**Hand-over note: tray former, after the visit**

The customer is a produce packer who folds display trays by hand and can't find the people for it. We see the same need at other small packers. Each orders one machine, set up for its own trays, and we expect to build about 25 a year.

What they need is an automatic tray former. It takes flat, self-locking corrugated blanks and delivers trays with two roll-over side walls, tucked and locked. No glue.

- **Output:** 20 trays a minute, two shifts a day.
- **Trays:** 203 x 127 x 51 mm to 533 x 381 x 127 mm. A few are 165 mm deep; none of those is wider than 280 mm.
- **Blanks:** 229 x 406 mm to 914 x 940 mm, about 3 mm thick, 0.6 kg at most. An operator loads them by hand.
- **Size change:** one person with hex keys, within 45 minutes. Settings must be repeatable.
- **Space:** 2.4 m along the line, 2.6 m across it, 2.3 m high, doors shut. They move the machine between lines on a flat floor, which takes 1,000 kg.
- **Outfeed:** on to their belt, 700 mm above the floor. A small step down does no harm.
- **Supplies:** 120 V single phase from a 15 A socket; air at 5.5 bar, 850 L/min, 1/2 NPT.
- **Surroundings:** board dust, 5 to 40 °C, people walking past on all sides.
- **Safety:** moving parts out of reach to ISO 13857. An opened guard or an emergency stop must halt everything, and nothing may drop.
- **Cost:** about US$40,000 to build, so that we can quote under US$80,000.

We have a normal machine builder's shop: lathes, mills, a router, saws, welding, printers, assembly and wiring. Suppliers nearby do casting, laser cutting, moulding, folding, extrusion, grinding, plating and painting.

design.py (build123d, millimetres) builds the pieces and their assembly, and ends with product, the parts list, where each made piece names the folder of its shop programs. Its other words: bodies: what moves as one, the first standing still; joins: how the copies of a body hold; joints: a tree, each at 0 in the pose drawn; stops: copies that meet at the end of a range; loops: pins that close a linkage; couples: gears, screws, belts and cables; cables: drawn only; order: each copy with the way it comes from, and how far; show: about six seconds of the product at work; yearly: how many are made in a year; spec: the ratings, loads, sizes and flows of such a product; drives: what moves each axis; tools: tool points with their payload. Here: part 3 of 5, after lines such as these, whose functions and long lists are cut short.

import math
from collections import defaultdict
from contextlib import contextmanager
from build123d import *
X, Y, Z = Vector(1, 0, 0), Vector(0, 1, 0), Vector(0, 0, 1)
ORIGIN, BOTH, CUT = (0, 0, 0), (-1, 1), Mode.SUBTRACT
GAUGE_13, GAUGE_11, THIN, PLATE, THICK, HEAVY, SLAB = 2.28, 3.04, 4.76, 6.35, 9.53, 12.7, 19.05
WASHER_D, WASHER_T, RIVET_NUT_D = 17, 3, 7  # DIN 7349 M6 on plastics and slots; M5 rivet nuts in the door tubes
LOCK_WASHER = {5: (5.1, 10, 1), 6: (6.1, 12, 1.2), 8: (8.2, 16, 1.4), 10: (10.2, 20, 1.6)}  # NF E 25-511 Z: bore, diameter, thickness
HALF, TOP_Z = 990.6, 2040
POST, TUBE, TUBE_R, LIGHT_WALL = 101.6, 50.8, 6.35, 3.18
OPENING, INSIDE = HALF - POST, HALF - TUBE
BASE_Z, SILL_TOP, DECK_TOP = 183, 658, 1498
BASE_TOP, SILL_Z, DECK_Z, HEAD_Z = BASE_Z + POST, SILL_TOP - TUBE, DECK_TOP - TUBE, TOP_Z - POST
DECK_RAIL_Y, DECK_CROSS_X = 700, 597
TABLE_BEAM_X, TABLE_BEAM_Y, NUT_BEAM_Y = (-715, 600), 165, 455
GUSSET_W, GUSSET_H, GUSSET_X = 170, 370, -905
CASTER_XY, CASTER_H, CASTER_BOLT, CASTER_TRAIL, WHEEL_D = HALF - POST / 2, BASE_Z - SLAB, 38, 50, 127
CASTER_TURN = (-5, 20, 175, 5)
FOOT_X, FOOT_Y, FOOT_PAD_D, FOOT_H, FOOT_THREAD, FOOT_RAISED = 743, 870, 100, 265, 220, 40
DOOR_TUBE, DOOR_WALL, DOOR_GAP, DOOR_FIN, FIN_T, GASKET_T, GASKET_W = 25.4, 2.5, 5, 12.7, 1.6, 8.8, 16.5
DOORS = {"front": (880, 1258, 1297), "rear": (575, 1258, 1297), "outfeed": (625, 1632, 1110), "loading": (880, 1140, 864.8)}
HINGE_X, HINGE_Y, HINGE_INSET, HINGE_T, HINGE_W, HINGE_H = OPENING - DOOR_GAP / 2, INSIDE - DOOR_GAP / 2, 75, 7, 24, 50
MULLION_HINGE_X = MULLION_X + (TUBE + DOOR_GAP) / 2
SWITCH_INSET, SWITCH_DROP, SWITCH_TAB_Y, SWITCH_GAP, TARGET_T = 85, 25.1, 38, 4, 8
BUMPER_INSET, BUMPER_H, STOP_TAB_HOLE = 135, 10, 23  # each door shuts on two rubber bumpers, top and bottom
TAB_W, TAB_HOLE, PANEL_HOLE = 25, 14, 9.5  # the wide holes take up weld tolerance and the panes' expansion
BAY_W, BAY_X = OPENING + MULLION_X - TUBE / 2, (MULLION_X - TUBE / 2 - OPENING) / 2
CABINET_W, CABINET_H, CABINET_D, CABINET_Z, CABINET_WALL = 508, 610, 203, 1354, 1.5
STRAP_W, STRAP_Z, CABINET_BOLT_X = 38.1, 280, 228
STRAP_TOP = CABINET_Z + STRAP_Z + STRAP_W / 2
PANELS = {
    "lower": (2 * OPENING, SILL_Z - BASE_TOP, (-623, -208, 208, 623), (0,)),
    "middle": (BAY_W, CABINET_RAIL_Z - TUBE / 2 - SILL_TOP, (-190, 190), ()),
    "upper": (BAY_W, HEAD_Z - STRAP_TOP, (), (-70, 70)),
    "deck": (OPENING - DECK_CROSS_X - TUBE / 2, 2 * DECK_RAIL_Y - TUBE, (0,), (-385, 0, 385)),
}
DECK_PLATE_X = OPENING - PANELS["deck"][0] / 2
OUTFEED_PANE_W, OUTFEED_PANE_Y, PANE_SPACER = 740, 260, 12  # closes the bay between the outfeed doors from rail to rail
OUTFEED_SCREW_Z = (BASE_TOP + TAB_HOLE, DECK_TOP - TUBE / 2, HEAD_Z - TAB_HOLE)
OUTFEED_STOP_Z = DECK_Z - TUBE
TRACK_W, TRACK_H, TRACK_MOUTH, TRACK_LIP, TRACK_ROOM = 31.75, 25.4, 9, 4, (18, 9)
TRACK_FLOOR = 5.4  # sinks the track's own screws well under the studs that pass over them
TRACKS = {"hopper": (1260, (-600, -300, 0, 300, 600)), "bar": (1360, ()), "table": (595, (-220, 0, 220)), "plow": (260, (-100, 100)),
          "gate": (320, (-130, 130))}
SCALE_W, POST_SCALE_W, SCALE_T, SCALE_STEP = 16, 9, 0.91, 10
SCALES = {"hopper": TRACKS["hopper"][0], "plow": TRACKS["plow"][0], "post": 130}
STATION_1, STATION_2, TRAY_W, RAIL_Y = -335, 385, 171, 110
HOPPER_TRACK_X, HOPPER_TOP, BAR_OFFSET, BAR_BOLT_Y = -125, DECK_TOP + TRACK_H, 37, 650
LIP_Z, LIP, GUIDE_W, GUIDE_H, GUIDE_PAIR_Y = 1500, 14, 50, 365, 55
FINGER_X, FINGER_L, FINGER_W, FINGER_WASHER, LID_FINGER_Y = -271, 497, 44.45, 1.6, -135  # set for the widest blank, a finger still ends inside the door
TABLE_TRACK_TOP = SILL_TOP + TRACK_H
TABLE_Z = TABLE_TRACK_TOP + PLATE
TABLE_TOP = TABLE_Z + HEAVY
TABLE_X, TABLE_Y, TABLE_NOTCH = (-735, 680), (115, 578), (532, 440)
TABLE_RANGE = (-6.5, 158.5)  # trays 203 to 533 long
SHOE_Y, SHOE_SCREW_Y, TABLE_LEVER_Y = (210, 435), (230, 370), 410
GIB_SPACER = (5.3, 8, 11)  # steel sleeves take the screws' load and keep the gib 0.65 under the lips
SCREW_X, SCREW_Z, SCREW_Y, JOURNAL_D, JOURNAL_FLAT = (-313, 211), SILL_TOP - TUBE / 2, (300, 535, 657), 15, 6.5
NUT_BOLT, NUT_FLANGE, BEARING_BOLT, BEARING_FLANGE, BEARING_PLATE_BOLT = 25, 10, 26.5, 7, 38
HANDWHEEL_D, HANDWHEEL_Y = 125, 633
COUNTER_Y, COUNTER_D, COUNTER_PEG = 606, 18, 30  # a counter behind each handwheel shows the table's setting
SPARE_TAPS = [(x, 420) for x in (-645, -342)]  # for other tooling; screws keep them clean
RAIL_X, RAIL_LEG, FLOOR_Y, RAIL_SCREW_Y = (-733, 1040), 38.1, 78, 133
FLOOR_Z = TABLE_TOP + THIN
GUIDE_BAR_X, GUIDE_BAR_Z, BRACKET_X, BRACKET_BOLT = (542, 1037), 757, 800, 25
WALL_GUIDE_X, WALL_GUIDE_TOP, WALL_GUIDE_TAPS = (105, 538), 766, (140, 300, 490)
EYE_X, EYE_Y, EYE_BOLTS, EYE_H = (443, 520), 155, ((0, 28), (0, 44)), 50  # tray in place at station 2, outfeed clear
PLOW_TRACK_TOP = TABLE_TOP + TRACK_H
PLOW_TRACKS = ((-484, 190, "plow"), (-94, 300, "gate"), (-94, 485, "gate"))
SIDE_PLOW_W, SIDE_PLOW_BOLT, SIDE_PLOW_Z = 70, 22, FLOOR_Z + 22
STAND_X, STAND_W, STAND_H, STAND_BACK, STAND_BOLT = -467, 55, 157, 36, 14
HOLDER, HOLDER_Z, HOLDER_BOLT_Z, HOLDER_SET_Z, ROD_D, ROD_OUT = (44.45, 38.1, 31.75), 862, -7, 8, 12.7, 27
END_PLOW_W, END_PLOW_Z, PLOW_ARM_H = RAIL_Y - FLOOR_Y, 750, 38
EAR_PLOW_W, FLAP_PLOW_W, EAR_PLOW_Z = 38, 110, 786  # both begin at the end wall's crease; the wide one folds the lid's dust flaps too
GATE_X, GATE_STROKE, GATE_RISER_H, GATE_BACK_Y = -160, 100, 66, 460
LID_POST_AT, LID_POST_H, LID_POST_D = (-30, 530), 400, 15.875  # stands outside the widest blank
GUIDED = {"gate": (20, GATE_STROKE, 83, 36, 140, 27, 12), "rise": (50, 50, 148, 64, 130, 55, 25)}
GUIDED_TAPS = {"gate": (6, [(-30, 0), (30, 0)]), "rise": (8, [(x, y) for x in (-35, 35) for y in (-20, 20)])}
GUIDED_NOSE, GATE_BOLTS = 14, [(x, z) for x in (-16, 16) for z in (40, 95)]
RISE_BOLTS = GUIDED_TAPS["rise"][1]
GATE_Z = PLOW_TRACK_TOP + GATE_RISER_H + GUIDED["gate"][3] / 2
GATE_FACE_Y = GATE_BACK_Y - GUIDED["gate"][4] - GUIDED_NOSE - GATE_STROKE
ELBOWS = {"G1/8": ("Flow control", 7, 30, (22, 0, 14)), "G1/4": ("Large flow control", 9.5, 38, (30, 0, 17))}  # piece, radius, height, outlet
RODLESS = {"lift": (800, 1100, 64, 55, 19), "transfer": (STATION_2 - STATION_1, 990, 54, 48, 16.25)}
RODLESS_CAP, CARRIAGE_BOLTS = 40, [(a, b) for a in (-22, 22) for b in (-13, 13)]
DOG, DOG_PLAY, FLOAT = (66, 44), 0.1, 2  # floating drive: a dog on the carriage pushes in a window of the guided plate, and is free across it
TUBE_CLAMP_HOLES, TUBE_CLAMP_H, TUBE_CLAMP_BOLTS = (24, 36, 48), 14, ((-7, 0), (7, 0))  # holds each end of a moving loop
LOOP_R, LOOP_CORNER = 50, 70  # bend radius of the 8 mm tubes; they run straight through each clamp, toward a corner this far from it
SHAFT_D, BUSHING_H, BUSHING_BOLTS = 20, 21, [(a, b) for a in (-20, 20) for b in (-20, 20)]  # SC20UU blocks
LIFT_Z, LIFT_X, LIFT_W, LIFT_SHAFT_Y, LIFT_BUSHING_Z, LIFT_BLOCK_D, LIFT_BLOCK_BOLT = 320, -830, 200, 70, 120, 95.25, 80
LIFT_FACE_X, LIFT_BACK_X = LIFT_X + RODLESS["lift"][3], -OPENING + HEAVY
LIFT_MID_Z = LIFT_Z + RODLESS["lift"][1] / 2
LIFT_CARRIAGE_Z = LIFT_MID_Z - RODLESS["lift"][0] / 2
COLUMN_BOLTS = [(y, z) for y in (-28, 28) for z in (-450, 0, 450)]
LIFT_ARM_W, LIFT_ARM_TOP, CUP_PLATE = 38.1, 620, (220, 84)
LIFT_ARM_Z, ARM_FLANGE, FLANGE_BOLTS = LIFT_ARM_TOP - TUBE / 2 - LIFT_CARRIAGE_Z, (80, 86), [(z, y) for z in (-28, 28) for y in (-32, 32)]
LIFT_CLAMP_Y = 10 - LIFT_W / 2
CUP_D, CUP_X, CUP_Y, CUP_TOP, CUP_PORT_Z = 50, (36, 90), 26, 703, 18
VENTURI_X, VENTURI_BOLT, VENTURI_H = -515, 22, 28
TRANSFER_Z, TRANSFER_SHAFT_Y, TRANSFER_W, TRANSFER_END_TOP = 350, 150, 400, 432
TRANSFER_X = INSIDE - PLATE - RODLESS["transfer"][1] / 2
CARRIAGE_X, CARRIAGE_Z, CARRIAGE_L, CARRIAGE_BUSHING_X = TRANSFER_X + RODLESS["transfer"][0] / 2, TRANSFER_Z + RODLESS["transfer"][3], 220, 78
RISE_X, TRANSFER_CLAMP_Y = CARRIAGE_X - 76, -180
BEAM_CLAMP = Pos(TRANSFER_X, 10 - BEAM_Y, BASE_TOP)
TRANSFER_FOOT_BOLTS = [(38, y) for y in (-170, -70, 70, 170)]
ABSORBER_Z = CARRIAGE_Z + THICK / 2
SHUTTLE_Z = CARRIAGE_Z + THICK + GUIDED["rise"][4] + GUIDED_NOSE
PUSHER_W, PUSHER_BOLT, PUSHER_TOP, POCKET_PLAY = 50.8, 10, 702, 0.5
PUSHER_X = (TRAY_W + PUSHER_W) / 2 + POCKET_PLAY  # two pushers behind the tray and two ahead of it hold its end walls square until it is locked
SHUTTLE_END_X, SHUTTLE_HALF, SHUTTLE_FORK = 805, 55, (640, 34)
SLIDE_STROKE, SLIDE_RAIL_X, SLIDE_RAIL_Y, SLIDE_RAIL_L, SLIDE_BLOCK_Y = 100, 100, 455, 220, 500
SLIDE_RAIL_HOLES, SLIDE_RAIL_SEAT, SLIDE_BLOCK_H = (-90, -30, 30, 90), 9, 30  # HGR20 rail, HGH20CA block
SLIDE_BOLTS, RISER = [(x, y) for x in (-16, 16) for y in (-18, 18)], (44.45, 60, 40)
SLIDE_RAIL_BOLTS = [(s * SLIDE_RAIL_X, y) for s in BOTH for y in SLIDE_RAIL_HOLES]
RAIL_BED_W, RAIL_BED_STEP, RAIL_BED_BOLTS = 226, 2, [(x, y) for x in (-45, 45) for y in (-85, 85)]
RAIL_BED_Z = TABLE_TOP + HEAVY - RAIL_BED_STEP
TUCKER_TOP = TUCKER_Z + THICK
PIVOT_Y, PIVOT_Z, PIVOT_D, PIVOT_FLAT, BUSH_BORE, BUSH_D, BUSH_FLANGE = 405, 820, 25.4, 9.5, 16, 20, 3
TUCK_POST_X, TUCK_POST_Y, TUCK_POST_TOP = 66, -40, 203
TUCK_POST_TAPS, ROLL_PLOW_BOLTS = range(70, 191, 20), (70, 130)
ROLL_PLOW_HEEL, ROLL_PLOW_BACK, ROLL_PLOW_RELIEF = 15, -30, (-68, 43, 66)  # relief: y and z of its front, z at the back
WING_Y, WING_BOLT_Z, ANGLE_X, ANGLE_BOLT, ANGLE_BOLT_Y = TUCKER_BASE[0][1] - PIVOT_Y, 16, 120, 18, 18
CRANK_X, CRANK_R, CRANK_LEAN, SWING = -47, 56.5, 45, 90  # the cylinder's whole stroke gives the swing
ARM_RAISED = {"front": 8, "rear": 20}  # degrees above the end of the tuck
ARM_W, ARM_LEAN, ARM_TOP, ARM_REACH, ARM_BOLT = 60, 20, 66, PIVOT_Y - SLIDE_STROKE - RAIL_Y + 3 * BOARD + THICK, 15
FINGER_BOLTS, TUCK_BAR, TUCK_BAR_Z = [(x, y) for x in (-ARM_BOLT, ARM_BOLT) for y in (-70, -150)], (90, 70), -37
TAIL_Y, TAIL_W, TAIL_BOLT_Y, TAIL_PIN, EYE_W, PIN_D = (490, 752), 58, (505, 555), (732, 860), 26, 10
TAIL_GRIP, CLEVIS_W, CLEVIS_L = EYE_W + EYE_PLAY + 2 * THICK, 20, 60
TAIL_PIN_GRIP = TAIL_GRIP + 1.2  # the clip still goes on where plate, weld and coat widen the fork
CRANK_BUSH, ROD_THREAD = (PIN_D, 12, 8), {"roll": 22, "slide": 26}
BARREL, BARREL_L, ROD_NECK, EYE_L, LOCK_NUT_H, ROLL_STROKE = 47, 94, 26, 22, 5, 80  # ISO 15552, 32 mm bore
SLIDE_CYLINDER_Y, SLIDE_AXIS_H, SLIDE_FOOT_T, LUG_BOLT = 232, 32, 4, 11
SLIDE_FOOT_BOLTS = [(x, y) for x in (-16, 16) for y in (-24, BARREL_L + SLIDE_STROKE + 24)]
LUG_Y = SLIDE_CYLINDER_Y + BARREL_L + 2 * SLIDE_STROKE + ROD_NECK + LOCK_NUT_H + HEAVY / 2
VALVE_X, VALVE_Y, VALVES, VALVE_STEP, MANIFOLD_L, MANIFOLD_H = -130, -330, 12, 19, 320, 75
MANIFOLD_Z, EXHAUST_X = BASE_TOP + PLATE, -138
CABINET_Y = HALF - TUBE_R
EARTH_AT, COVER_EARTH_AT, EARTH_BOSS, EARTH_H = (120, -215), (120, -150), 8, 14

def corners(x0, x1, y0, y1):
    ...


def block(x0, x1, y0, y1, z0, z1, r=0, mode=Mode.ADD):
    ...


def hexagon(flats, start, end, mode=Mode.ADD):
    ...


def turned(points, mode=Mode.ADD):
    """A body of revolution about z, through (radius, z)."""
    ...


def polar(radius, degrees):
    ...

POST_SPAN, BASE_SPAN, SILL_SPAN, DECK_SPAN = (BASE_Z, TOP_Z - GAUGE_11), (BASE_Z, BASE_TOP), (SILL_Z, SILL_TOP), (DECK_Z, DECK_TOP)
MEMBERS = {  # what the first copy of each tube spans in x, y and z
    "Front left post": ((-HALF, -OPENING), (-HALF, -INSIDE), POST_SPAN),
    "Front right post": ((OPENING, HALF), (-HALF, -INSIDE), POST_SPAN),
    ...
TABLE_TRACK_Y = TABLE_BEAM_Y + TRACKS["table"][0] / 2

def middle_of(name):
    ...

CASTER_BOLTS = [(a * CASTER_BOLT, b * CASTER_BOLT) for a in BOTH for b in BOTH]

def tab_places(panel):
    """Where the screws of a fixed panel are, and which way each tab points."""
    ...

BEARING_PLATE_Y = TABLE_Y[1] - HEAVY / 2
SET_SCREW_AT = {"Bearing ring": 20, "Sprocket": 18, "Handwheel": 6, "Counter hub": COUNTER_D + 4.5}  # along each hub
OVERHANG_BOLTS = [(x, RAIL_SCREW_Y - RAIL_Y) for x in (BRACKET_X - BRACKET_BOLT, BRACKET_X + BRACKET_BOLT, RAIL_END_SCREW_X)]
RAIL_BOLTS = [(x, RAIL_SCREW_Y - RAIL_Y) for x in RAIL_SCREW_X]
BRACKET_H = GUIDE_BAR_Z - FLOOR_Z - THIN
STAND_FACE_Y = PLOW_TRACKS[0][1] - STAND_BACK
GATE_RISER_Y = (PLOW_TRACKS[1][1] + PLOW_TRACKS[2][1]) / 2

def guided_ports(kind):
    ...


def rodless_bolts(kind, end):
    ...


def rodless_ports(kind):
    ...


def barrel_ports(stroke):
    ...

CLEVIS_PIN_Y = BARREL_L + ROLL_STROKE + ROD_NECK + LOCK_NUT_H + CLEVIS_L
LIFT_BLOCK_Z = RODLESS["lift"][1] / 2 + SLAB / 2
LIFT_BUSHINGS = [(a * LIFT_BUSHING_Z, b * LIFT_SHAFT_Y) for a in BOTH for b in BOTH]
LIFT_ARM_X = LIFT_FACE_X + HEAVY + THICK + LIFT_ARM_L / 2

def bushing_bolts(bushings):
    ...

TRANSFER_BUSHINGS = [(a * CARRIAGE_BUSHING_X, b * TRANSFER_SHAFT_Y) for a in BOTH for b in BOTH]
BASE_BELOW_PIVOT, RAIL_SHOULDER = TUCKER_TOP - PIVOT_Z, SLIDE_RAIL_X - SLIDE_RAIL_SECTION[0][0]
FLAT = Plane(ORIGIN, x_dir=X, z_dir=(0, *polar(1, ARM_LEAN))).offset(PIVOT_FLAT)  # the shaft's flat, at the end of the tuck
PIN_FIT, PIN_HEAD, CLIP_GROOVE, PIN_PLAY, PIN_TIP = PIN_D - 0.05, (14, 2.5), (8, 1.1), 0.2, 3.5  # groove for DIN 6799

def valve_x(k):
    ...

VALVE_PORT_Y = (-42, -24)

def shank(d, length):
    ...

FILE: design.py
def make_rivet_nut():
    with BuildPart() as nut:  # its flush head and upset collar are left off
        turned(corners(2.5, RIVET_NUT_D / 2, -11, 0))
    return nut.part


def make_earth_stud():
    with BuildPart() as stud:
        turned(shank(5, 6) + [(5.5, 0), (5.5, 2), (2.5, 2), (2.5, EARTH_H), (0, EARTH_H)])
        hexagon(8, 2, 10)
    return stud.part


def make_e_clip():
    with BuildPart() as clip:
        turned(corners(CLIP_GROOVE[0] / 2, 8, 0, 1))
        block(0, 8, -3.4, 3.4, 0, 1, mode=CUT)
    return clip.part


# ---------------------------------------------------------------- places, joints and order of assembly

places, bodies = defaultdict(list), defaultdict(list)
joins, joints, stops, loops, couples, drives, cables, order = [], [], [], [], [], [], [], []
now = {"steps": order, "body": "frame", "side": 1}
SIDES = {"front": -1, "rear": 1}


@contextmanager
def working_on(**what):
    before = dict(now)
    now.update(what)
    yield
    now.update(before)


@contextmanager
def bench(name, way, travel):
    """What is put together on the bench, and then goes in as one."""
    steps = []
    with working_on(steps=steps):
        yield
    now["steps"] += [{"group": name, "steps": steps}, {"put": ["@" + name], "from": sided(way), "travel": travel}]


def sided(v):
    x, y, z = Vector(v)
    return [round(x, 4), round(y * now["side"], 4), round(z, 4)]


def spot(frame, *point):
    return (frame * Pos(*point)).position


def heading(frame, way):
    return spot(frame, way) - frame.position


def facing(origin, z_dir, x_dir=None):
    return Plane(origin, x_dir=x_dir, z_dir=z_dir).location


def put(piece, at, way=Z, travel=60, even="x", body=None, too=False, **how):
    """Places copies as one step. On the front side the place is mirrored; even names an axis across which the piece is symmetric."""
    names = []
    for place in at if isinstance(at, list) else [at]:
        if now["side"] < 0:
            x_dir, z_dir = [Vector(v.X, -v.Y, v.Z) * (-1 if even == axis else 1) for axis, v in (("x", heading(place, X)), ("z", heading(place, Z)))]
            place = facing(sided(place.position), z_dir, x_dir)
        places[piece].append(place)
        names.append(f"{piece}-{len(places[piece])}")
    bodies[body or now["body"]] += names
    if too:
        now["steps"][-1]["put"] += names
    else:
        now["steps"].append({"put": list(names), **(how or {"from": sided(way), "travel": travel})})
    return names if isinstance(at, list) else names[0]


def screws(kind, d, length, frame, points, out=Z, travel=None):
    """Screws whose heads bear at these points of the frame, and face out. All take medium threadlocker, except at plastics."""
    way = heading(frame, out)
    return put(f"{kind} M{d}x{length}", [facing(spot(frame, p), way) for p in points], way, travel or length + 4)


def washered(kind, length, frame, points, out=Z):
    """M6 screws on heavy washers, for plastic and for wide holes."""
    way = heading(frame, out)
    put("Washer", [facing(spot(frame, p), way) for p in points], way, 10)
    screws(kind, 6, length, frame * Pos(out * WASHER_T), points, out)


def locked(kind, d, length, frame, points, out=Z):
    """Screws that clamp less than their diameter of metal: a serrated conical washer, pressed flat under each head, keeps the preload."""
    way = heading(frame, out)
    washers = put(f"Lock washer M{d}", [facing(spot(frame, p), way) for p in points], way, 10)
    screws(kind, d, length, frame * Pos(out * LOCK_WASHER[d][2]), points, out)
    return washers


def level(points, z):
    return [(p[0], p[1], z) for p in points]


def upright(points, y):
    return [(x, y, z) for x, z in points]


def join(how, first, *others):
    joins.extend([first, other, how] for other in others)
    return first


def joint(name, kind, on, at, axis, span=None, **more):
    axis = Vector(axis) * (now["side"] if kind == "hinge" else 1)
    joints.append({"name": name, "type": kind, "on": on, "moves": name, "at": sided(at), "axis": sided(axis), **({"range": list(span)} if span else {}), **more})


def stop(name, at, *between):
    stops.append({"joint": name, "at": at, "between": list(between)})


def air_axis(name, on, at, axis, span, by, bore, speed, rod=0, **more):
    """A slide that its cylinder drives from end to end, rated by its weaker stroke at 5.5 bar."""
    force = round(0.55 * math.pi * (bore ** 2 - rod ** 2) / 4)
    joint(name, "slide", on, at, axis, span)
    for end in span:
        stop(name, end, *by)
    drives.append({"joint": name, "by": by, "rated": round(0.6 * force), "peak": force, "speed": speed, **more})


def t_nuts(frames, way, travel):
    """T-nuts under these places on a track, slid in from its end."""
    return put("T nut", [facing(f.position - Z * TRACK_LIP, Z, way) for f in frames], way, travel)


def lever(frame, turn, thickness=PLATE, piece="Clamp lever"):
    return put(piece, Pos(frame.position + Z * thickness) * Rot(0, 0, turn), Z, 36, "y")


def flow_control(frame, port, out, toward, size="G1/8"):
    """Screws a flow control into a cylinder's port, and gives the start of its tube."""
    piece, _, _, outlet = ELBOWS[size]
    place = frame * facing(port, out, toward)
    put(piece, place, heading(frame, out), 10, "y")
    return [spot(place, outlet), spot(place, Vector(outlet) + X * 45)]


def tube_clamp(place):
    put("Tube clamp", place, heading(place, Z), 20)
    screws("Cap screw", 5, 20, place, level(TUBE_CLAMP_BOLTS, TUBE_CLAMP_H))
    return place


def clamped(place, row, *along):
    """Points on the line through one hole of a tube clamp."""
    return [spot(place, x, TUBE_CLAMP_HOLES[row], TUBE_CLAMP_H / 2) for x in along]


def rounded(runs, sweep):
    route = [(body, Vector(p)) for body, points in runs for p in points]
    legs = [b[1] - a[1] for a, b in zip(route, route[1:])]
    room = [leg.length * (0.9 if k in (0, len(legs) - 1) else 0.48) for k, leg in enumerate(legs)]
    marks = [(*route[0], legs[0])]
    for k, (body, p) in enumerate(route[1:-1]):
        back = min(sweep, room[k], room[k + 1])
        marks += [(body, p - legs[k].normalized() * back, legs[k]), (body, p + legs[k + 1].normalized() * back, legs[k + 1])]
    return marks + [(*route[-1], legs[-1])]


def lead(d, finish, *runs, sweep=90, loop_to=None):
    """A tube or cable through the corners of (body, points) runs, each corner rounded; a free loop leads on to the run loop_to."""
    # Ties hold each run to the frame; they are not drawn
    marks = rounded(runs, sweep) + (rounded([loop_to], sweep) if loop_to else [])
    cables.append({"d": d, "finish": finish, "through": [[body, sided(p), sided(way.normalized())] for body, p, way in marks]})


def door_places():
    """Each door's name, kind and hinge line: x runs across the door, y into the machine."""
    for door, turn, pins in (("front", 0, {"left": -HINGE_X, "right": HINGE_X}), ("outfeed", 90, {"front": -HINGE_Y, "rear": HINGE_Y}),
                             ("rear", 180, {"right": -HINGE_X, "left": -MULLION_HINGE_X}), ("loading", 270, {"rear": -HINGE_Y, "front": HINGE_Y})):
        for (label, x), flip in zip(pins.items(), (0, 180)):
            yield f"{door} {label} door", door, Rot(0, 0, turn) * Pos(x, -HALF, DOORS[door][2]) * Rot(0, flip, 0)


def switch_place(door, hinge):
    w, h, _ = DOORS[door]
    inward = heading(hinge, Y)
    return facing(spot(hinge, DOOR_GAP / 2 + w - SWITCH_INSET, 0, 0) + Z * (h - DOOR_TUBE) / 2, Z, inward.cross(Z))


def bumper_places(door, hinge):
    """Behind the door's top and bottom rails, each with z toward the frame tube beside it."""
    foot, head = {"outfeed": (BASE_TOP, HEAD_Z), "loading": (BASE_TOP, DECK_Z)}.get(door, (SILL_TOP, HEAD_Z))
    x, y, _ = spot(hinge, DOOR_GAP / 2 + DOORS[door][0] - BUMPER_INSET, DOOR_TUBE + BUMPER_H, 0)
    return [facing((x, y, z - s * STOP_TAB_HOLE), Z * s, heading(hinge, Y).cross(Z * s)) for s, z in zip(BOTH, (foot, head))]


PANE_Y = HALF - 12
PANEL_PLACES = [
    ("Lower pane", "lower", facing((0, -PANE_Y, (SILL_Z + BASE_TOP) / 2), -Y, X)),
    ("Rear lower pane", "lower", facing((0, PANE_Y, (SILL_Z + BASE_TOP) / 2), Y, -X)),
    ("Middle pane", "middle", facing((BAY_X, PANE_Y, SILL_TOP + PANELS["middle"][1] / 2), Y, -X)),
    ("Upper pane", "upper", facing((BAY_X, PANE_Y, (HEAD_Z + STRAP_TOP) / 2), Y, -X)),
    ("Left deck plate", "deck", Pos(-DECK_PLATE_X, 0, DECK_TOP - THIN)),
    ("Right deck plate", "deck", Pos(DECK_PLATE_X, 0, DECK_TOP - THIN)),
]
OUTFEED_PANE = facing((INSIDE + PANE_SPACER, 0, 0), X, Y)
OUTFEED_STOP = facing(spot(OUTFEED_PANE, 0, OUTFEED_STOP_Z, THIN), X, Z)
CORNERS = ((-1, -1), (1, -1), (1, 1), (-1, 1))


def weld_frame():
    """MIG welds throughout; the frame is painted as one."""
    boxes = {}

    def tube(name, move=Pos(), way=Z):
        ends = [spot(move, p) for p in zip(*MEMBERS[name])]
        box = [sorted(pair) for pair in zip(*ends)]
        laps = {other: sorted(min(a[1], b[1]) - max(a[0], b[0]) for a, b in zip(box, spans)) for other, spans in boxes.items()}
        copy = put(name, move * Pos(middle_of(name)), way, 110)
        boxes[join("weld", copy, *[other for other, lap in laps.items() if abs(lap[0]) < 0.01 and lap[1] > 20])] = box

    def fitting(piece, place, way, *roots, travel=30):
        tubes = [name for root in roots for name, box in boxes.items() if all(a < v < b for v, (a, b) in zip(spot(place, root), box))]
        return join("weld", put(piece, place, way, travel), *tubes)

    head, half_turn = Pos(0, 0, HEAD_Z - BASE_Z), Rot(0, 0, 180)
    tube("Front left post")
    tube("Frame rail")
    tube("Front right post")
    tube("Outfeed base rail")
    tube("Rear right post")
    tube("Frame rail", half_turn)
    tube("Rear left post")
    tube("End rail")
    for name in ("Front beam", "Rear beam", "Cross beam", "Front sill", "Rear sill", "Lift column"):
        tube(name)
    for name in ("Table leg", "Table beam"):
        for x in TABLE_BEAM_X:
            tube(name, Pos(x, 0, 0))
            tube(name, Pos(x, 0, 0) * half_turn)
    tube("Screw beam")
    tube("Screw beam", Pos(0, 0, 2 * SCREW_Z) * Rot(180, 0, 0))
    for name in ("Mullion", "Cabinet rail", "Loading rail", "Deck end rail", "Deck rail"):
        tube(name)
    tube("Deck rail", Pos(0, 2 * DECK_RAIL_Y, 0))
    tube("Deck cross tube")
    tube("Deck cross tube", half_turn)
    tube("Frame rail", head)
    tube("Frame rail", head * half_turn)
    tube("End rail", head * half_turn)
    for a, b in CORNERS:
        fitting("Post cap", Pos(a * CASTER_XY, b * (HALF - TUBE / 2), POST_SPAN[1]), Z, -Z)
        fitting("Caster plate", facing((a * CASTER_XY, b * CASTER_XY, CASTER_H + SLAB / 2), Z * a * b, X * -a), -Z, *level([(0, -25), (65, -25), (-25, 65)], a * b * SLAB))
        foot = Pos(a * FOOT_X, b * FOOT_Y, BASE_Z + SLAB / 2) * Rot(0, 0, 90 + 90 * b)
        pad = fitting("Foot plate", foot, Z, Y * (FOOT_Y - INSIDE - 1))
        for s in BOTH:
            join("weld", fitting("Foot rib", foot * Pos(s * 28, FOOT_Y - INSIDE, SLAB / 2), Z, (0, -1, 30), travel=150), pad)
    for s in BOTH:
        fitting("Gusset", Pos(GUSSET_X, s * OPENING, DECK_TOP) * Rot(0, 0, 90 + 90 * s), Z, (0, -1, 50), (0, 50, -1))
        fitting("Cabinet strap", Pos(BAY_X, CABINET_Y - THICK / 2, CABINET_Z + s * STRAP_Z), Y, *[X * k * (BAY_W / 2 + 1) for k in BOTH])
        for z, turn in zip(OUTFEED_SCREW_Z[::2], (0, 180)):
            fitting("Pane tab", OUTFEED_PANE * Pos(s * OUTFEED_PANE_Y, z) * Rot(0, 0, turn), X, Y * -(TAB_HOLE + 1))
    for _, panel, place in PANEL_PLACES:
        for x, y, turn in tab_places(panel):
            fitting("Pane tab", place * Pos(x, y) * Rot(0, 0, turn), heading(place, Z), Y * -(TAB_HOLE + 1))
    for _, door, hinge in door_places():
        fitting("Switch tab", switch_place(door, hinge) * Pos(0, SWITCH_TAB_Y, 0), -Z, Z * (SWITCH_DROP + 1))
        for place in bumper_places(door, hinge):
            fitting("Stop tab", place, heading(place, -Z), Z * (STOP_TAB_HOLE + 1))


def fit_casters():
    for k, ((a, b), turn) in enumerate(zip(CORNERS, CASTER_TURN), 1):
        top = Pos(a * CASTER_XY, b * CASTER_XY, CASTER_H)
        fork = top * Rot(0, 0, turn)
        wheel = fork * Pos(CASTER_TRAIL, 0, WHEEL_D / 2 - CASTER_H) * Rot(90, 0, 0)
        put("Caster top", top, -Z, 30)
        brake = [put("Caster fork", fork, body=f"caster {k}", too=True), put("Caster wheel", wheel, body=f"wheel {k}", too=True)]
        for seat in level(CASTER_BOLTS, -5):
            aside = heading(fork, Y) * math.copysign(70, heading(fork, Y).dot(Vector(seat)))
            for piece, under in (("Lock washer M10", 0), ("Hex bolt M10x20", LOCK_WASHER[10][2])):
                put(piece, top * facing(seat, -Z) * Pos(0, 0, under), path=[[0, 0, -20.5], sided(aside), [0, 0, -60]])
        joint(f"caster {k}", "hinge", "frame", top.position, Z)
        joint(f"wheel {k}", "hinge", f"caster {k}", wheel.position, heading(wheel, Z), holds_by=brake)
        with bench(f"foot {k}", -Z, 130):
            put("Levelling foot", Pos(a * FOOT_X, b * FOOT_Y, FOOT_RAISED))
            put("Nut M20", facing((a * FOOT_X, b * FOOT_Y, BASE_Z), -Z), Z, 140)


BLUE, WHITE, BLACK, GREY, GREEN = "#2a6fb0 plastic", "#e6e6e2 plastic", "black rubber", "#77797c plastic", "#4f9a2e plastic"
HOSE_Z, TABLE_LOOP_Y = 485, 725  # the loops from the tool plates and tuckers end on the frame near the middle of their travel

def to_valve(k, row):
    """The last corners of a lead to valve station k: rows 0 and 1 are its ports, row 2 its switch input."""
    y, z = (VALVE_PORT_Y[row], MANIFOLD_H) if row < 2 else (22, MANIFOLD_H + 12)
    return [(VALVE_X + valve_x(k), (VALVE_Y + y) * now["side"], top) for top in (HOSE_Z + 12 * (1 - row) * now["side"], MANIFOLD_Z + z)]


def fit_dog(face):
    seat = face * Pos(0, 0, -FLOAT)
    put("Drive dog", seat, heading(face, Z), 20)
    screws("Cap screw", 6, 25, seat, level(CARRIAGE_BOLTS, HEAVY))


def fit_lift():
    stroke, length, side, top, _ = RODLESS["lift"]
    back = facing((-OPENING, 0, LIFT_MID_Z), X, Y)
    axis = facing((LIFT_X, 0, LIFT_MID_Z), X, -Z)
    face = facing((LIFT_FACE_X, 0, LIFT_CARRIAGE_Z), X, Z)
    put("Lift back plate", back, X)
    screws("Cap screw", 6, 20, back, level(COLUMN_BOLTS, HEAVY))
    with bench("lift unit", X, 40):
        by = [put("Lift cylinder", axis), put("Lift carriage", axis * Pos(stroke / 2, 0, 0), body="lift", too=True)]
        put("Lift end block", Pos(LIFT_X, 0, LIFT_MID_Z - LIFT_BLOCK_Z), -Z)
        put("Lift shaft", [Pos(LIFT_FACE_X - BUSHING_H, s * LIFT_SHAFT_Y, LIFT_MID_Z) for s in BOTH])
        for pair in (LIFT_BUSHINGS[:2], LIFT_BUSHINGS[2:]):
            put("Ball bushing", [face * Pos(*p, -BUSHING_H) for p in pair], Z, length, body="lift")
        put("Lift end block", Pos(LIFT_X, 0, LIFT_MID_Z + LIFT_BLOCK_Z))
        for s in BOTH:
            screws("Cap screw", 6, 30, axis * Pos(s * SLAB, 0, 0), rodless_bolts("lift", s), X * s)
            screws("Cap screw", 8, 35, axis, [(s * (length / 2 + SLAB), k * LIFT_SHAFT_Y, top - BUSHING_H) for k in BOTH], X * s)
        starts = [flow_control(axis, port, -Y, X * -s, "G1/4") for s, port in zip(BOTH, rodless_ports("lift"))]
    screws("Cap screw", 8, 30, back, [(a * LIFT_BLOCK_BOLT, b * LIFT_BLOCK_Z, 0) for a in BOTH for b in BOTH], -Z)
    fixed = tube_clamp(facing((LIFT_BACK_X, LIFT_CLAMP_Y, LIFT_MID_Z), X, Z))
    venturi = Pos(VENTURI_X, 0, LIFT_ARM_TOP)
    with working_on(body="lift"):
        fit_dog(face)
        put("Lift plate", face, X, 40)
        screws("Cap screw", 6, 25, face, level(bushing_bolts(LIFT_BUSHINGS), HEAVY))
        moving = tube_clamp(facing((LIFT_FACE_X + HEAVY, LIFT_CLAMP_Y, LIFT_CARRIAGE_Z), X, Z))
        flange = face * Pos(LIFT_ARM_Z, 0, HEAVY)
        with bench("lift arm", X, 40):  # TIG welded
            arm = put("Lift arm", Pos(LIFT_ARM_X, 0, LIFT_ARM_TOP - TUBE / 2))
            join("weld", arm, put("Arm flange", flange, -X), put("Cup plate", Pos(STATION_1, 0, LIFT_ARM_TOP)))
        screws("Cap screw", 8, 20, flange, level(FLANGE_BOLTS, THICK))
        put("Venturi", venturi)
        screws("Cap screw", 4, 35, venturi, [(s * VENTURI_BOLT, 0, VENTURI_H) for s in BOTH])
        for a, b in CORNERS:
            cup = Pos(STATION_1 + a * CUP_X[0], b * CUP_Y, LIFT_ARM_TOP + THICK) * Rot(0, 0, 30 * b)
            lane = 4 if a > 0 else 12
            put("Vacuum cup", cup, Z, 15)
            lead(6, BLUE, ("lift", [spot(cup, -16, 0, CUP_PORT_Z), spot(cup, 2 * (lane - CUP_Y), 0, CUP_PORT_Z),
                                    spot(venturi, 60, b * lane, 20), spot(venturi, 30, b * lane, 20)]))
    air_axis("lift", "frame", face.position, Z, (0, stroke), by, 40, 1200, brake=True)  # throttled to 800 mm/s on the way down

    def along_the_beam(tier, lane, above, port):
        x, y, z = -800 - 12 * lane, -425 - 12 * lane, BASE_TOP + 18 - 12 * tier
        return [(x, -200, z), (x, y, z), (above[0], y, z), Vector(above) - Y * 110, above, port]

    def side_port(z):
        return [(LIFT_X - 22, y, z) for y in (1 - side / 2, -100)]

    lead(10, BLACK, ("frame", [*starts[0], (-845, -115, 1250), (-845, -115, 480), *along_the_beam(0, 0, *to_valve(0, 0))]))
    lead(10, BLACK, ("frame", [*starts[1], (LIFT_X, -130, 420), *along_the_beam(0, 1, *to_valve(0, 1))]))
    lead(4, GREY, ("frame", [*side_port(LIFT_CARRIAGE_Z), *along_the_beam(0, 2, *to_valve(0, 2))]))
    lead(6, BLACK, ("frame", [*side_port(LIFT_Z + RODLESS_CAP / 2), *along_the_beam(1, 1, *to_valve(9, 0))]))  # air that lifts the brake
    for d, finish, y, row in ((8, BLACK, -8, 0), (4, GREY, 8, 2)):  # venturi supply and vacuum switch, in a free loop to a clamp at mid-stroke
        (low,), (under, over) = clamped(moving, row, -LOOP_CORNER), clamped(fixed, row, -LOOP_CORNER, LOOP_CORNER)
        arm_run = level([(VENTURI_X - 30, y), (-725, y), (low.X, low.Y)], LIFT_ARM_TOP + 8 + 4 * row)
        crest = over + (85, -15, 0)
        down = [crest, (crest.X, crest.Y, 440), *along_the_beam(1, row, *to_valve(1, row))]
        lead(d, finish, ("lift", [*arm_run, low, low - Y * LOOP_CORNER]), sweep=LOOP_R, loop_to=("frame", [under - Y * LOOP_CORNER, under, over, *down]))


def fit_transfer():
    stroke, length, side, top, _ = RODLESS["transfer"]
    axis, deck = Pos(TRANSFER_X, 0, TRANSFER_Z), Pos(CARRIAGE_X, 0, CARRIAGE_Z)
    ends = [axis * Rot(0, 0, turn) * Pos(length / 2, 0, 0) for turn in (0, 180)]
    with bench("transfer unit", Z, 60):
        by = [put("Transfer cylinder", axis), put("Transfer carriage", axis * Pos(stroke / 2, 0, 0), body="transfer", too=True)]
        put("Transfer end", ends[0], X)
        put("Transfer shaft", [axis * facing((0, s * TRANSFER_SHAFT_Y, top - BUSHING_H), X) for s in BOTH])
        for pair in (TRANSFER_BUSHINGS[2:], TRANSFER_BUSHINGS[:2]):
            put("Ball bushing", [deck * Pos(*p, -BUSHING_H) for p in pair], -X, length, body="transfer")
        put("Transfer end", ends[1], -X)
        for end, absorber in zip(ends, ("Shock absorber", "Return absorber")):
            screws("Cap screw", 6, 20, end, [(PLATE, y, z) for _, y, z in rodless_bolts("transfer", 1)], X)
            locked("Cap screw", 8, 20, end, [(PLATE, s * TRANSFER_SHAFT_Y, top - BUSHING_H) for s in BOTH], X)
            put(absorber, end * facing((PLATE, 0, ABSORBER_Z - TRANSFER_Z), X), heading(end, X), 30)
        starts = [flow_control(axis, port, -Y, X * -s, "G1/4") for s, port in zip(BOTH, rodless_ports("transfer"))]
    for end in ends:
        washered("Cap screw", 16, end, level(TRANSFER_FOOT_BOLTS, BASE_TOP + PLATE - TRANSFER_Z))
    air_axis("transfer", "frame", deck.position, X, (-stroke, 0), by, 32, 1000)
    starts.append([(200, 1 - side / 2, TRANSFER_Z), (200, -70, TRANSFER_Z)])
    for row, (start, x) in enumerate(zip(starts, (70, 130, 160))):
        lead(10 if row < 2 else 4, BLUE if row < 2 else GREY, ("frame", [*start, (x, -100, 330), (x, -240, 330), (x, -330, 480), *to_valve(11, row)]))

    rise, shuttle = Pos(RISE_X, 0, CARRIAGE_Z + THICK) * Rot(0, 0, -90), Pos(RISE_X, 0, SHUTTLE_Z + HEAVY / 2)
    bore, lift, _, t, _, rod, rod_d = GUIDED["rise"]
    fixed = tube_clamp(BEAM_CLAMP)
    with working_on(body="transfer"):
        fit_dog(deck)
        with bench("transfer deck", Z, 400):
            by = [put("Rise cylinder", rise), put("Rise piston", rise, body="rise", too=True)]
            put("Transfer plate", deck, -Z)
            screws("Cap screw", 8, 20, rise, level(RISE_BOLTS, -THICK), -Z)
        screws("Cap screw", 6, 20, deck, level(bushing_bolts(TRANSFER_BUSHINGS), THICK), travel=400)
        moving = tube_clamp(deck * Pos(0, TRANSFER_CLAMP_Y, THICK) * Rot(0, 0, 180))
        starts = [flow_control(rise, port, Y, X + Z * 0.3) for port in guided_ports("rise")]
    starts.append([spot(rise, rod, t / 2 + 2, 45), spot(rise, rod + 30, t / 2 + 6, 45)])
    for row, start in enumerate(starts):  # a free loop from the carriage to a clamp at mid-stroke
        upper, lower = clamped(moving, row, LOOP_CORNER + 12 * row, -LOOP_CORNER), clamped(fixed, row, LOOP_CORNER, -280)
        lead(8 if row < 2 else 4, WHITE, ("transfer", [*start, *upper, upper[1] + (0, -35, -50)]), sweep=LOOP_R,
             loop_to=("frame", [lower[0] + (0, 25, 55), *lower, (70, -345, 490), *to_valve(10, row)]))
    with working_on(body="rise"):
        put("Shuttle", shuttle, Z, 30)
        screws("Cap screw", 8, 25, shuttle, [(y, x, HEAVY / 2) for x, y in RISE_BOLTS])
        seats = [((STATION_2 + a * PUSHER_X - RISE_X, b * SHUTTLE_HALF, 0), Y * b) for a in BOTH for b in BOTH] + [((SHUTTLE_END_X - RISE_X, 0, 0), X)]
        for seat, out in seats:  # the four pushers of the pocket, and the ejector
            place = shuttle * facing(seat, out, Z.cross(out)) * Pos(0, 0, HEAVY / 2)
            put("Pusher", place, out, 20)
            washered("Cap screw", 25, place, [(s * PUSHER_BOLT, 0, HEAVY / 2) for s in BOTH])
    air_axis("rise", "transfer", shuttle.position, Z, (0, lift), by, bore, 300, rod_d)


def lay_track(piece, kind, place, length, scale=None, shift=0):
    """A track, screwed down; its scale is stuck on the side toward its own +y."""
    copy = put(piece, place, Z, 30)
    screws("Cap screw", 5, length, place, [(x, 0, TRACK_FLOOR) for x in TRACKS[kind][1]])
    if scale:
        join("glue", copy, put(scale, place * facing((shift, TRACK_W / 2, 7), Y, -X), heading(place, Y), 10))


def over_the_edge(x, k, row):
    """The fixed run from the foot of a free loop, which hangs outside a tool plate's edge, to valve station k."""
    above, port = to_valve(k, row)
    return "frame", [*level([(x, TABLE_LOOP_Y), (x, TABLE_LOOP_Y - 70), (above[0], 470)], above[2]), above, port]


def fit_table(side):
    name = f"{side} table"
    for x in TABLE_BEAM_X:
        lay_track("Table track", "table", Pos(x, TABLE_TRACK_Y, SILL_TOP) * Rot(0, 0, -90), 12, "Short scale" if x < 0 else None, -170)
        ends = SHOE_Y[0] + TABLE_RANGE[0] - LOCK_WASHER[8][1] / 2, SHOE_Y[1] + TABLE_RANGE[1] + LOCK_WASHER[8][1] / 2
        track_end = TABLE_BEAM_Y + TRACKS["table"][0] + 20
        t_nuts([Pos(x, ends[0], TABLE_TRACK_TOP)], Y, track_end - ends[0])
        put("Gib", Pos(x, SHOE_Y[0], TABLE_Z - GIB_SPACER[2]), Y, track_end - SHOE_Y[0], body=name)
        with working_on(body=name):
            t_nuts([Pos(x, TABLE_LEVER_Y, TABLE_TRACK_TOP)], Y, track_end - TABLE_LEVER_Y)
        t_nuts([Pos(x, ends[1], TABLE_TRACK_TOP)], Y, track_end - ends[1])
        end_stops = locked("Button screw", 8, 16, Pos(x, 0, TABLE_TRACK_TOP), [(0, y, 0) for y in ends])

    def hub(piece, place, length, **how):
        copy = put(piece, place, Y, 130, **how)
        screws("Set screw", 5, length, place, [(0, JOURNAL_FLAT + length, SET_SCREW_AT[piece])], Y)
        return copy

    sprockets = []
    for x, spindle in zip(SCREW_X, (f"{side} second screw", f"{side} handwheel")):
        line = facing((x, 0, SCREW_Z), Y, -X)
        seat, face = line * Pos(0, 0, NUT_BEAM_Y + TUBE / 2), line * Pos(0, 0, TABLE_Y[1])
        nut = put("Lead nut", seat, Y)
        washered("Cap screw", 20, seat, [(s * NUT_BOLT, 0, NUT_FLANGE) for s in BOTH])  # tightened last, with the table run in
        with working_on(body=spindle):
            screw = put("Lead screw", line * Pos(0, 0, SCREW_Y[1]), Y, 225)
            sprockets.append(hub("Sprocket", line * Pos(0, 0, SCREW_Y[1]), 8))
            put("Bearing plate", line * Pos(0, 0, BEARING_PLATE_Y), Y, 100, body=name)
            put("Bearing housing", face, Y, 100, body=name)
            hub("Bearing ring", face, 6, too=True)
        with working_on(body=name):
            screws("Cap screw", 6, 16, face, [(s * BEARING_BOLT, 0, BEARING_FLANGE) for s in BOTH])
        joint(spindle, "hinge", name, face.position, Y * now["side"])
    with working_on(body=spindle):
        put("Position counter", line * Pos(0, 0, COUNTER_Y), Y, 100, body=name)
        hub("Counter hub", line * Pos(0, 0, COUNTER_Y), 6, too=True)
        hub("Handwheel", line * Pos(0, 0, HANDWHEEL_Y), 8)

    with working_on(body=name):
        chain = put("Chain", facing((sum(SCREW_X) / 2, SCREW_Y[1], SCREW_Z), Y, -X), in_place="opened")
        shoes = put("Shoe", [Pos(x, SHOE_Y[0], TABLE_TRACK_TOP) for x in TABLE_BEAM_X])
        put("Gib spacer", [Pos(x, y, TABLE_Z - GIB_SPACER[2]) for x in TABLE_BEAM_X for y in SHOE_SCREW_Y], Z, 20)
        top = Pos(0, 0, TABLE_TOP)
        with bench(f"{side} tool plate", Z, 30):
            put("Tool plate", Pos(0, 0, TABLE_Z + HEAVY / 2), even="z")
            if side == "rear":
                put("Lid post", top * Pos(LID_POST_AT))
                screws("Cap screw", 8, 25, top, [(*LID_POST_AT, -HEAVY)], -Z)
        screws("Button screw", 5, 30, top, [(x, y, 0) for x in TABLE_BEAM_X for y in SHOE_SCREW_Y])
        screws("Button screw", 6, 25, top, [(x + s * BEARING_PLATE_BOLT, BEARING_PLATE_Y, 0) for x in SCREW_X for s in BOTH])
        screws("Button screw", 6, 12, top, level(SPARE_TAPS, 0))
        for x, turn in zip(TABLE_BEAM_X, (200, 15)):
            lever(top * Pos(x, TABLE_LEVER_Y, 0), turn, 0, "Long clamp lever")
        rail = Pos(0, RAIL_Y, FLOOR_Z)
        put("Tray floor", rail * Pos(0, 0, -THIN / 2), Z, 30, "z")
        with working_on(side=1):
            put(f"{side.title()} tray rail", Pos(0, SIDES[side] * RAIL_Y, FLOOR_Z) * Rot(0, 0, 90 - 90 * SIDES[side]))
        screws("Button screw", 6, 20, rail, level(RAIL_BOLTS, THIN))
        put("Wall guide", facing((0, RAIL_Y + THIN + GAUGE_11 / 2, SIDE_PLOW_Z), -Y, X), even="z")
        locked("Button screw", 5, 8, Pos(0, RAIL_Y, SIDE_PLOW_Z), [(x, THIN + GAUGE_11, 0) for x in WALL_GUIDE_TAPS], Y)
        bracket = rail * Pos(BRACKET_X, THICK, THIN)
        put("Outfeed bracket", bracket)
        screws("Button screw", 6, 20, rail, level(OVERHANG_BOLTS[:2], THIN + LIGHT_WALL) + level(OVERHANG_BOLTS[2:], THIN))
        put("Lock nut", [rail * facing(p, -Z) for p in level(OVERHANG_BOLTS, -THIN)], -Z, 15)
        put("Outfeed guide", facing((BRACKET_X, RAIL_Y + THICK / 2, GUIDE_BAR_Z), -Y, X), even="z")
        screws("Button screw", 5, 12, bracket, [(s * BRACKET_BOLT, LIGHT_WALL, BRACKET_H) for s in BOTH], Y)
    joint(name, "slide", "frame", (0, TABLE_LEVER_Y, TABLE_Z), Y, TABLE_RANGE)
    for end, end_stop in zip(TABLE_RANGE, end_stops):
        stop(name, end, shoes[1], end_stop)
    couples.append({"follows": spindle, "drive": name, "ratio": 360 / 4, "between": [screw, nut], "unit": True})
    couples.append({"follows": f"{side} second screw", "drive": spindle, "between": sprockets, "belt": chain})


def fit_eye(place, length):
    put("Photo eye", place)
    screws("Button screw", 5, length, place, level(EYE_BOLTS, 2))
    return [spot(place, 0, 19, EYE_H - 10), spot(place, 0, 70, EYE_H - 10)]


def fit_plows(side):
    table, name, valve = f"{side} table", f"{side} gate", 2 + (side == "rear")
    plow = Pos(STATION_1, RAIL_Y, SIDE_PLOW_Z)
    seats = [(s * SIDE_PLOW_BOLT, THIN + PLATE, 0) for s in BOTH]
    put("Side plow", plow)
    put("Washer M5", [plow * facing(seat, Y) for seat in seats], Y, 10)
    screws("Button screw", 5, 12, plow * Pos(Y), seats, Y)
    for k, (x, y, kind) in enumerate(PLOW_TRACKS):
        lay_track(f"{kind.title()} track", kind, Pos(x, y, TABLE_TOP), 16, None if k == 1 else "Short scale")
    stand = Pos(STAND_X, PLOW_TRACKS[0][1], PLOW_TRACK_TOP)
    feet = [Pos(GATE_X, y, PLOW_TRACK_TOP) for _, y, _ in PLOW_TRACKS[1:]]
    t_nuts([stand, *feet], -X, 170)
    put("Plow stand", stand)
    plow_y = FLOOR_Y + END_PLOW_W / 2
    with bench(f"{side} trailing plow", Z, 150):  # TIG welded
        join("weld", put("Ear plow", Pos(STATION_1 - (TRAY_W + EAR_PLOW_W) / 2, RAIL_Y, EAR_PLOW_Z)),
             put("Plow arm", Pos(STAND_X, STAND_FACE_Y, GATE_Z), Y, even="z"),
             put("End plow", Pos(STATION_1 - TRAY_W / 2, plow_y, END_PLOW_Z) * Rot(0, 0, 180), -Y, even="y"))
    holder = Pos(STAND_X, STAND_FACE_Y, HOLDER_Z)
    put("Rod holder", holder, -X)
    screws("Cap screw", 6, 14, Pos(STAND_X, STAND_FACE_Y, GATE_Z), [(s * STAND_BOLT, PLATE, 0) for s in BOTH], Y)
    screws("Cap screw", 6, 20, holder, [(s * STAND_BOLT, PLATE, HOLDER_BOLT_Z) for s in BOTH], Y)
    put("Flap rod", holder * Pos(0, -ROD_OUT, -22))
    screws("Set screw", 6, 20, holder, [(0, ROD_D / 2 + 20 - ROD_OUT, HOLDER_SET_Z)], Y)
    lever(stand, 175)

    bore, stroke, _, t, _, rod, _ = GUIDED["gate"]
    cylinder = facing((GATE_X, GATE_BACK_Y, GATE_Z), -Y, X)
    put("Gate riser", Pos(GATE_X, GATE_RISER_Y, PLOW_TRACK_TOP))
    screws("Cap screw", 8, 20, feet[0], [(0, 0, PLATE)])
    lever(feet[1], 20)
    by = [put("Gate cylinder", cylinder), put("Gate piston", cylinder * Pos(0, 0, stroke), body=name, too=True)]
    screws("Cap screw", 5, 45, cylinder, upright(GATE_BOLTS, t / 2), Y)
    starts = [flow_control(cylinder, port, Y, -X) for port in guided_ports("gate")]
    starts.append([spot(cylinder, -rod, t / 2 + 2, 30), spot(cylinder, -rod, t / 2 + 4, -40)])
    for row, start in enumerate(starts):
        x = (-215, -228, -190)[row]
        lead(6 if row < 2 else 4, BLUE if row < 2 else GREY, (table, [*start, (x, 600, 810)]), loop_to=over_the_edge(x, valve, row))
    arm = Pos(GATE_X, GATE_FACE_Y, GATE_Z)
    with working_on(body=name):
        with bench(f"{side} gate plow", Z, 100):  # TIG welded
            join("weld", put("Flap plow", Pos(STATION_1 + (TRAY_W + FLAP_PLOW_W) / 2, RAIL_Y, EAR_PLOW_Z)), put("Gate arm", arm, Y, even="z"),
                 put("End plow", Pos(STATION_1 + TRAY_W / 2, plow_y, END_PLOW_Z), -Y, even="y"))
        screws("Cap screw", 6, 16, arm, upright(GUIDED_TAPS["gate"][1], -PLATE), -Y)
    air_axis(name, table, arm.position, Y, (0, stroke), by, bore, 400, 10)


def crank_pin(raised):
    y, z = polar(CRANK_R, 90 + CRANK_LEAN - raised)
    return Vector(STATION_2 + CRANK_X, PIVOT_Y + y, PIVOT_Z + z)


def fit_pin(piece, grip, middle):
    place = facing(middle + X * grip / 2, -X, -Z)
    put(piece, place, X, grip + 6, "y")
    put("E clip", place * Pos(0, 0, grip + PIN_PLAY + 0.05), Z, 20, "y")


def fit_tucker(side):
    table, slide, arm, tilt, ram = [f"{side} {what}" for what in ("table", "tucker", "roll", "roll cylinder", "roll piston")]
    raised, valve = ARM_RAISED[side], 4 + 2 * (side == "rear")
    pivot = Pos(STATION_2, PIVOT_Y, PIVOT_Z)
    runners = [Pos(STATION_2 + s * SLIDE_RAIL_X, SLIDE_BLOCK_Y, RAIL_BED_Z) for s in BOTH]
    bed, seats = [Pos(STATION_2, SLIDE_RAIL_Y, z) for z in (TABLE_TOP, RAIL_BED_Z)]
    put("Rail bed", bed)
    screws("Cap screw", 6, 25, bed, level(RAIL_BED_BOLTS, HEAVY))
    put("Slide rail", [seats * Pos(s * SLIDE_RAIL_X, 0, 0) for s in BOTH])
    screws("Cap screw", 5, 16, seats, level(SLIDE_RAIL_BOLTS, SLIDE_RAIL_SEAT))
    put("Slide block", runners, Y, 110, body=slide)
    cylinder = Pos(STATION_2, SLIDE_CYLINDER_Y, TABLE_TOP + SLIDE_AXIS_H)
    by = [put("Slide cylinder", cylinder), put("Slide piston", cylinder * Pos(0, SLIDE_STROKE, 0), body=slide, too=True)]
    locked("Cap screw", 6, 16, cylinder, level(SLIDE_FOOT_BOLTS, SLIDE_FOOT_T - SLIDE_AXIS_H))
    hand = -SIDES[side]  # the ports face left at the rear, and right in front
    ported = cylinder * Rot(0, 90 * hand, 0)
    starts = [flow_control(ported, port, Z, way) for port, way in zip(barrel_ports(SLIDE_STROKE), (Y, -Y))]
    starts.append([spot(ported, 0, 45, BARREL / 2 + z) for z in (1, 50)])
    for row, (start, ahead) in enumerate(starts):
        x, y = STATION_2 + hand * ((157, 145, 169)[row] + 145 * (hand < 0)), (305, 325, 285)[row]  # on the left they pass the handwheel too
        run = level([(STATION_2 + hand * SLIDE_RAIL_X, y), (x, y), (x, 620)], TABLE_TOP + 9)
        lead(6 if row < 2 else 4, BLUE if row < 2 else GREY, (table, [start, (ahead.X, y, ahead.Z), *run]), loop_to=over_the_edge(x, valve, row))
    air_axis(slide, table, pivot.position, -Y, (0, SLIDE_STROKE), by, 32, 400, 12)

    swung = pivot * Rot(-raised, 0, 0)
    flat = swung * FLAT.location
    tail_pin, base = Vector(STATION_2 + CRANK_X, *TAIL_PIN), Pos(STATION_2, PIVOT_Y, TUCKER_TOP)
    with working_on(body=slide):
        lug = facing((STATION_2, LUG_Y, TABLE_TOP + SLIDE_AXIS_H), Y, -X)
        put("Rod nut", lug * Pos(0, 0, -HEAVY / 2 - LOCK_NUT_H), Y, 30)
        put("Rod lug", lug, Y, 30)
        put("Rod nut", lug * Pos(0, 0, HEAVY / 2), Y, 30)
        put("Riser", [place * Pos(0, 0, SLIDE_BLOCK_H) for place in runners])
        put("Tucker base", base * Pos(0, 0, -THICK / 2), even="z")
        for place in runners:
            screws("Cap screw", 5, 55, place, level(SLIDE_BOLTS, TUCKER_TOP - RAIL_BED_Z))
        screws("Cap screw", 6, 20, base, [(s * LUG_BOLT, LUG_Y - PIVOT_Y, 0) for s in BOTH])
        for s in BOTH:
            wing = pivot * Pos(s * ANGLE_X, 0, 0)
            with bench(f"{side} tucker post {(s + 3) // 2}", X * s, 30):  # MIG welded
                post = join("weld", put("Tucker post", pivot * Pos(s * TUCK_POST_X, 0, 0)),
                            put("Tucker wing", wing * Pos(0, WING_Y - THICK / 2, 0) * Rot(0, 0, 90 - 90 * s), X * s, even="y"))
                join("press", put("Pivot bush", pivot * facing(X * s * (TUCK_POST_X - THICK / 2), X * -s), X * -s, 20), post)
            put("Wing angle", wing)
            screws("Button screw", 6, 16, wing, [(k * ANGLE_BOLT, ANGLE_BOLT_Y, BASE_BELOW_PIVOT + PLATE) for k in BOTH])
            screws("Button screw", 6, 16, wing, [(k * ANGLE_BOLT, WING_Y + PLATE, WING_BOLT_Z) for k in BOTH], Y)
            if s < 0:
                join("glue", post, put("Post scale", pivot * facing((THICK / 2 - TUCK_POST_X, ROLL_PLOW_BACK + 0.5 + POST_SCALE_W, TUCK_POST_TOP - SCALES["post"] / 2), X, Z), X, 10))
                with working_on(body=arm), bench(f"{side} crankshaft", X, 30):  # TIG welded on the side away from the journal
                    shaft = put("Pivot shaft", swung * facing(ORIGIN, X, FLAT.z_dir.cross(X)))
                    crank = join("weld", put("Crank", swung * Pos(CRANK_X, 0, 0), -X, 40), shaft)
                    join("press", put("Crank bush", facing(crank_pin(raised) - X * CRANK_BUSH[2] / 2, X), X, 20), crank)
        with bench(f"{side} tucker tail", Z, 30):  # MIG welded
            join("weld", put("Tucker tail", Pos(tail_pin.X, TAIL_Y[0], TUCKER_TOP)),
                 *[put("Tail lug", Pos(tail_pin + X * s * (TAIL_GRIP - THICK) / 2)) for s in BOTH])
        screws("Cap screw", 6, 20, base, [(CRANK_X, y - PIVOT_Y, THICK) for y in TAIL_BOLT_Y])

    reach = crank_pin(raised) - tail_pin
    out = reach.length - EYE_L - CLEVIS_PIN_Y
    cylinder = Pos(tail_pin) * Rot(0, 0, 180) * Rot(math.degrees(math.asin(reach.Z / reach.length)), 0, 0) * Pos(0, EYE_L, 0)
    with working_on(body=tilt):
        by = [put("Roll cylinder", cylinder), put("Roll piston", cylinder * Pos(0, out, 0), body=ram, too=True)]
        starts = [flow_control(cylinder, port, Z, way) for port, way in zip(barrel_ports(ROLL_STROKE), (X, X - Y * 2))]
    starts.append([spot(cylinder, 3, 45, BARREL / 2 + 1), spot(cylinder, 70, 35, BARREL / 2 + 4)])
    for row, start in enumerate(starts):  # one free loop takes both the tucker's stroke and the table's travel
        x = 112 + 8 * row
        run = [(x + 110, 690 - 8 * row, 870 - 8 * row), (x + 75, 735 - 8 * row, 860 - 8 * row)]
        lead(6 if row < 2 else 4, BLUE if row < 2 else GREY, (tilt, [*start, *run]), loop_to=over_the_edge(x, valve + 1, row))
    with working_on(body=slide):
        fit_pin("Tail pin", TAIL_PIN_GRIP, tail_pin)
    with working_on(body=ram):
        fit_pin("Crank pin", CLEVIS_W, crank_pin(raised))
    with working_on(body=arm):
        put("Tuck arm", swung, heading(flat, Z), 20)
        screws("Button screw", 6, 20, flat, [(s * ARM_BOLT, 0, PLATE) for s in BOTH])
        with bench(f"{side} tuck finger", Z, 40):
            put("Tuck finger", swung)
            bar = swung * Pos(0, THICK / 2 - ARM_REACH, TUCK_BAR_Z)
            put("Tuck bar", bar, heading(swung, Y), 20)
            locked("Button screw", 6, 12, bar, [(s * ARM_BOLT, -THICK / 2 - THIN, 0) for s in BOTH], -Y)
        locked("Button screw", 6, 12, swung, level(FINGER_BOLTS, ARM_TOP + THIN))
    with working_on(body=slide):
        for s in BOTH:
            plow = pivot * facing(X * s * (TUCK_POST_X + THICK), X, Y)
            put("Roll plow", plow, X * s, 20, "z")
            washered("Button screw", 20, plow, [(TUCK_POST_Y, z, s * THICK / 2) for z in ROLL_PLOW_BOLTS], Z * s)
    joint(arm, "hinge", slide, pivot.position, X, (raised - SWING, raised))
    joint(tilt, "hinge", slide, tail_pin, X)
    joint(ram, "slide", tilt, tail_pin, reach.normalized(), (round(-out, 2), round(ROLL_STROKE - out, 2)))
    loops.append({"between": [ram, arm], "at": sided(crank_pin(raised)), "axis": [1, 0, 0]})
    drives.append({"joint": arm, "by": by, "rated": 9, "peak": 15, "speed": 250})  # 380 N, retracting, on the crank at 45 degrees


def fit_panels(chosen):
    for piece, panel, place in chosen:
        put(piece, place, heading(place, Z), 20)
        washered("Black screw", 16, place, level(tab_places(panel), THIN))


def fit_finger(name, tip, clamp, turn):
    with bench(name, Z, 40):  # TIG welded
        join("weld", put("Hopper finger", tip * Pos(0, 0, HOPPER_TOP), even="y"), put("Finger lip", tip * Pos(0, 0, LIP_Z), heading(tip, X), even="y"))
    put("Washer M8", clamp * Pos(0, 0, THICK))
    lever(clamp, turn, THICK + FINGER_WASHER, "Finger clamp lever")
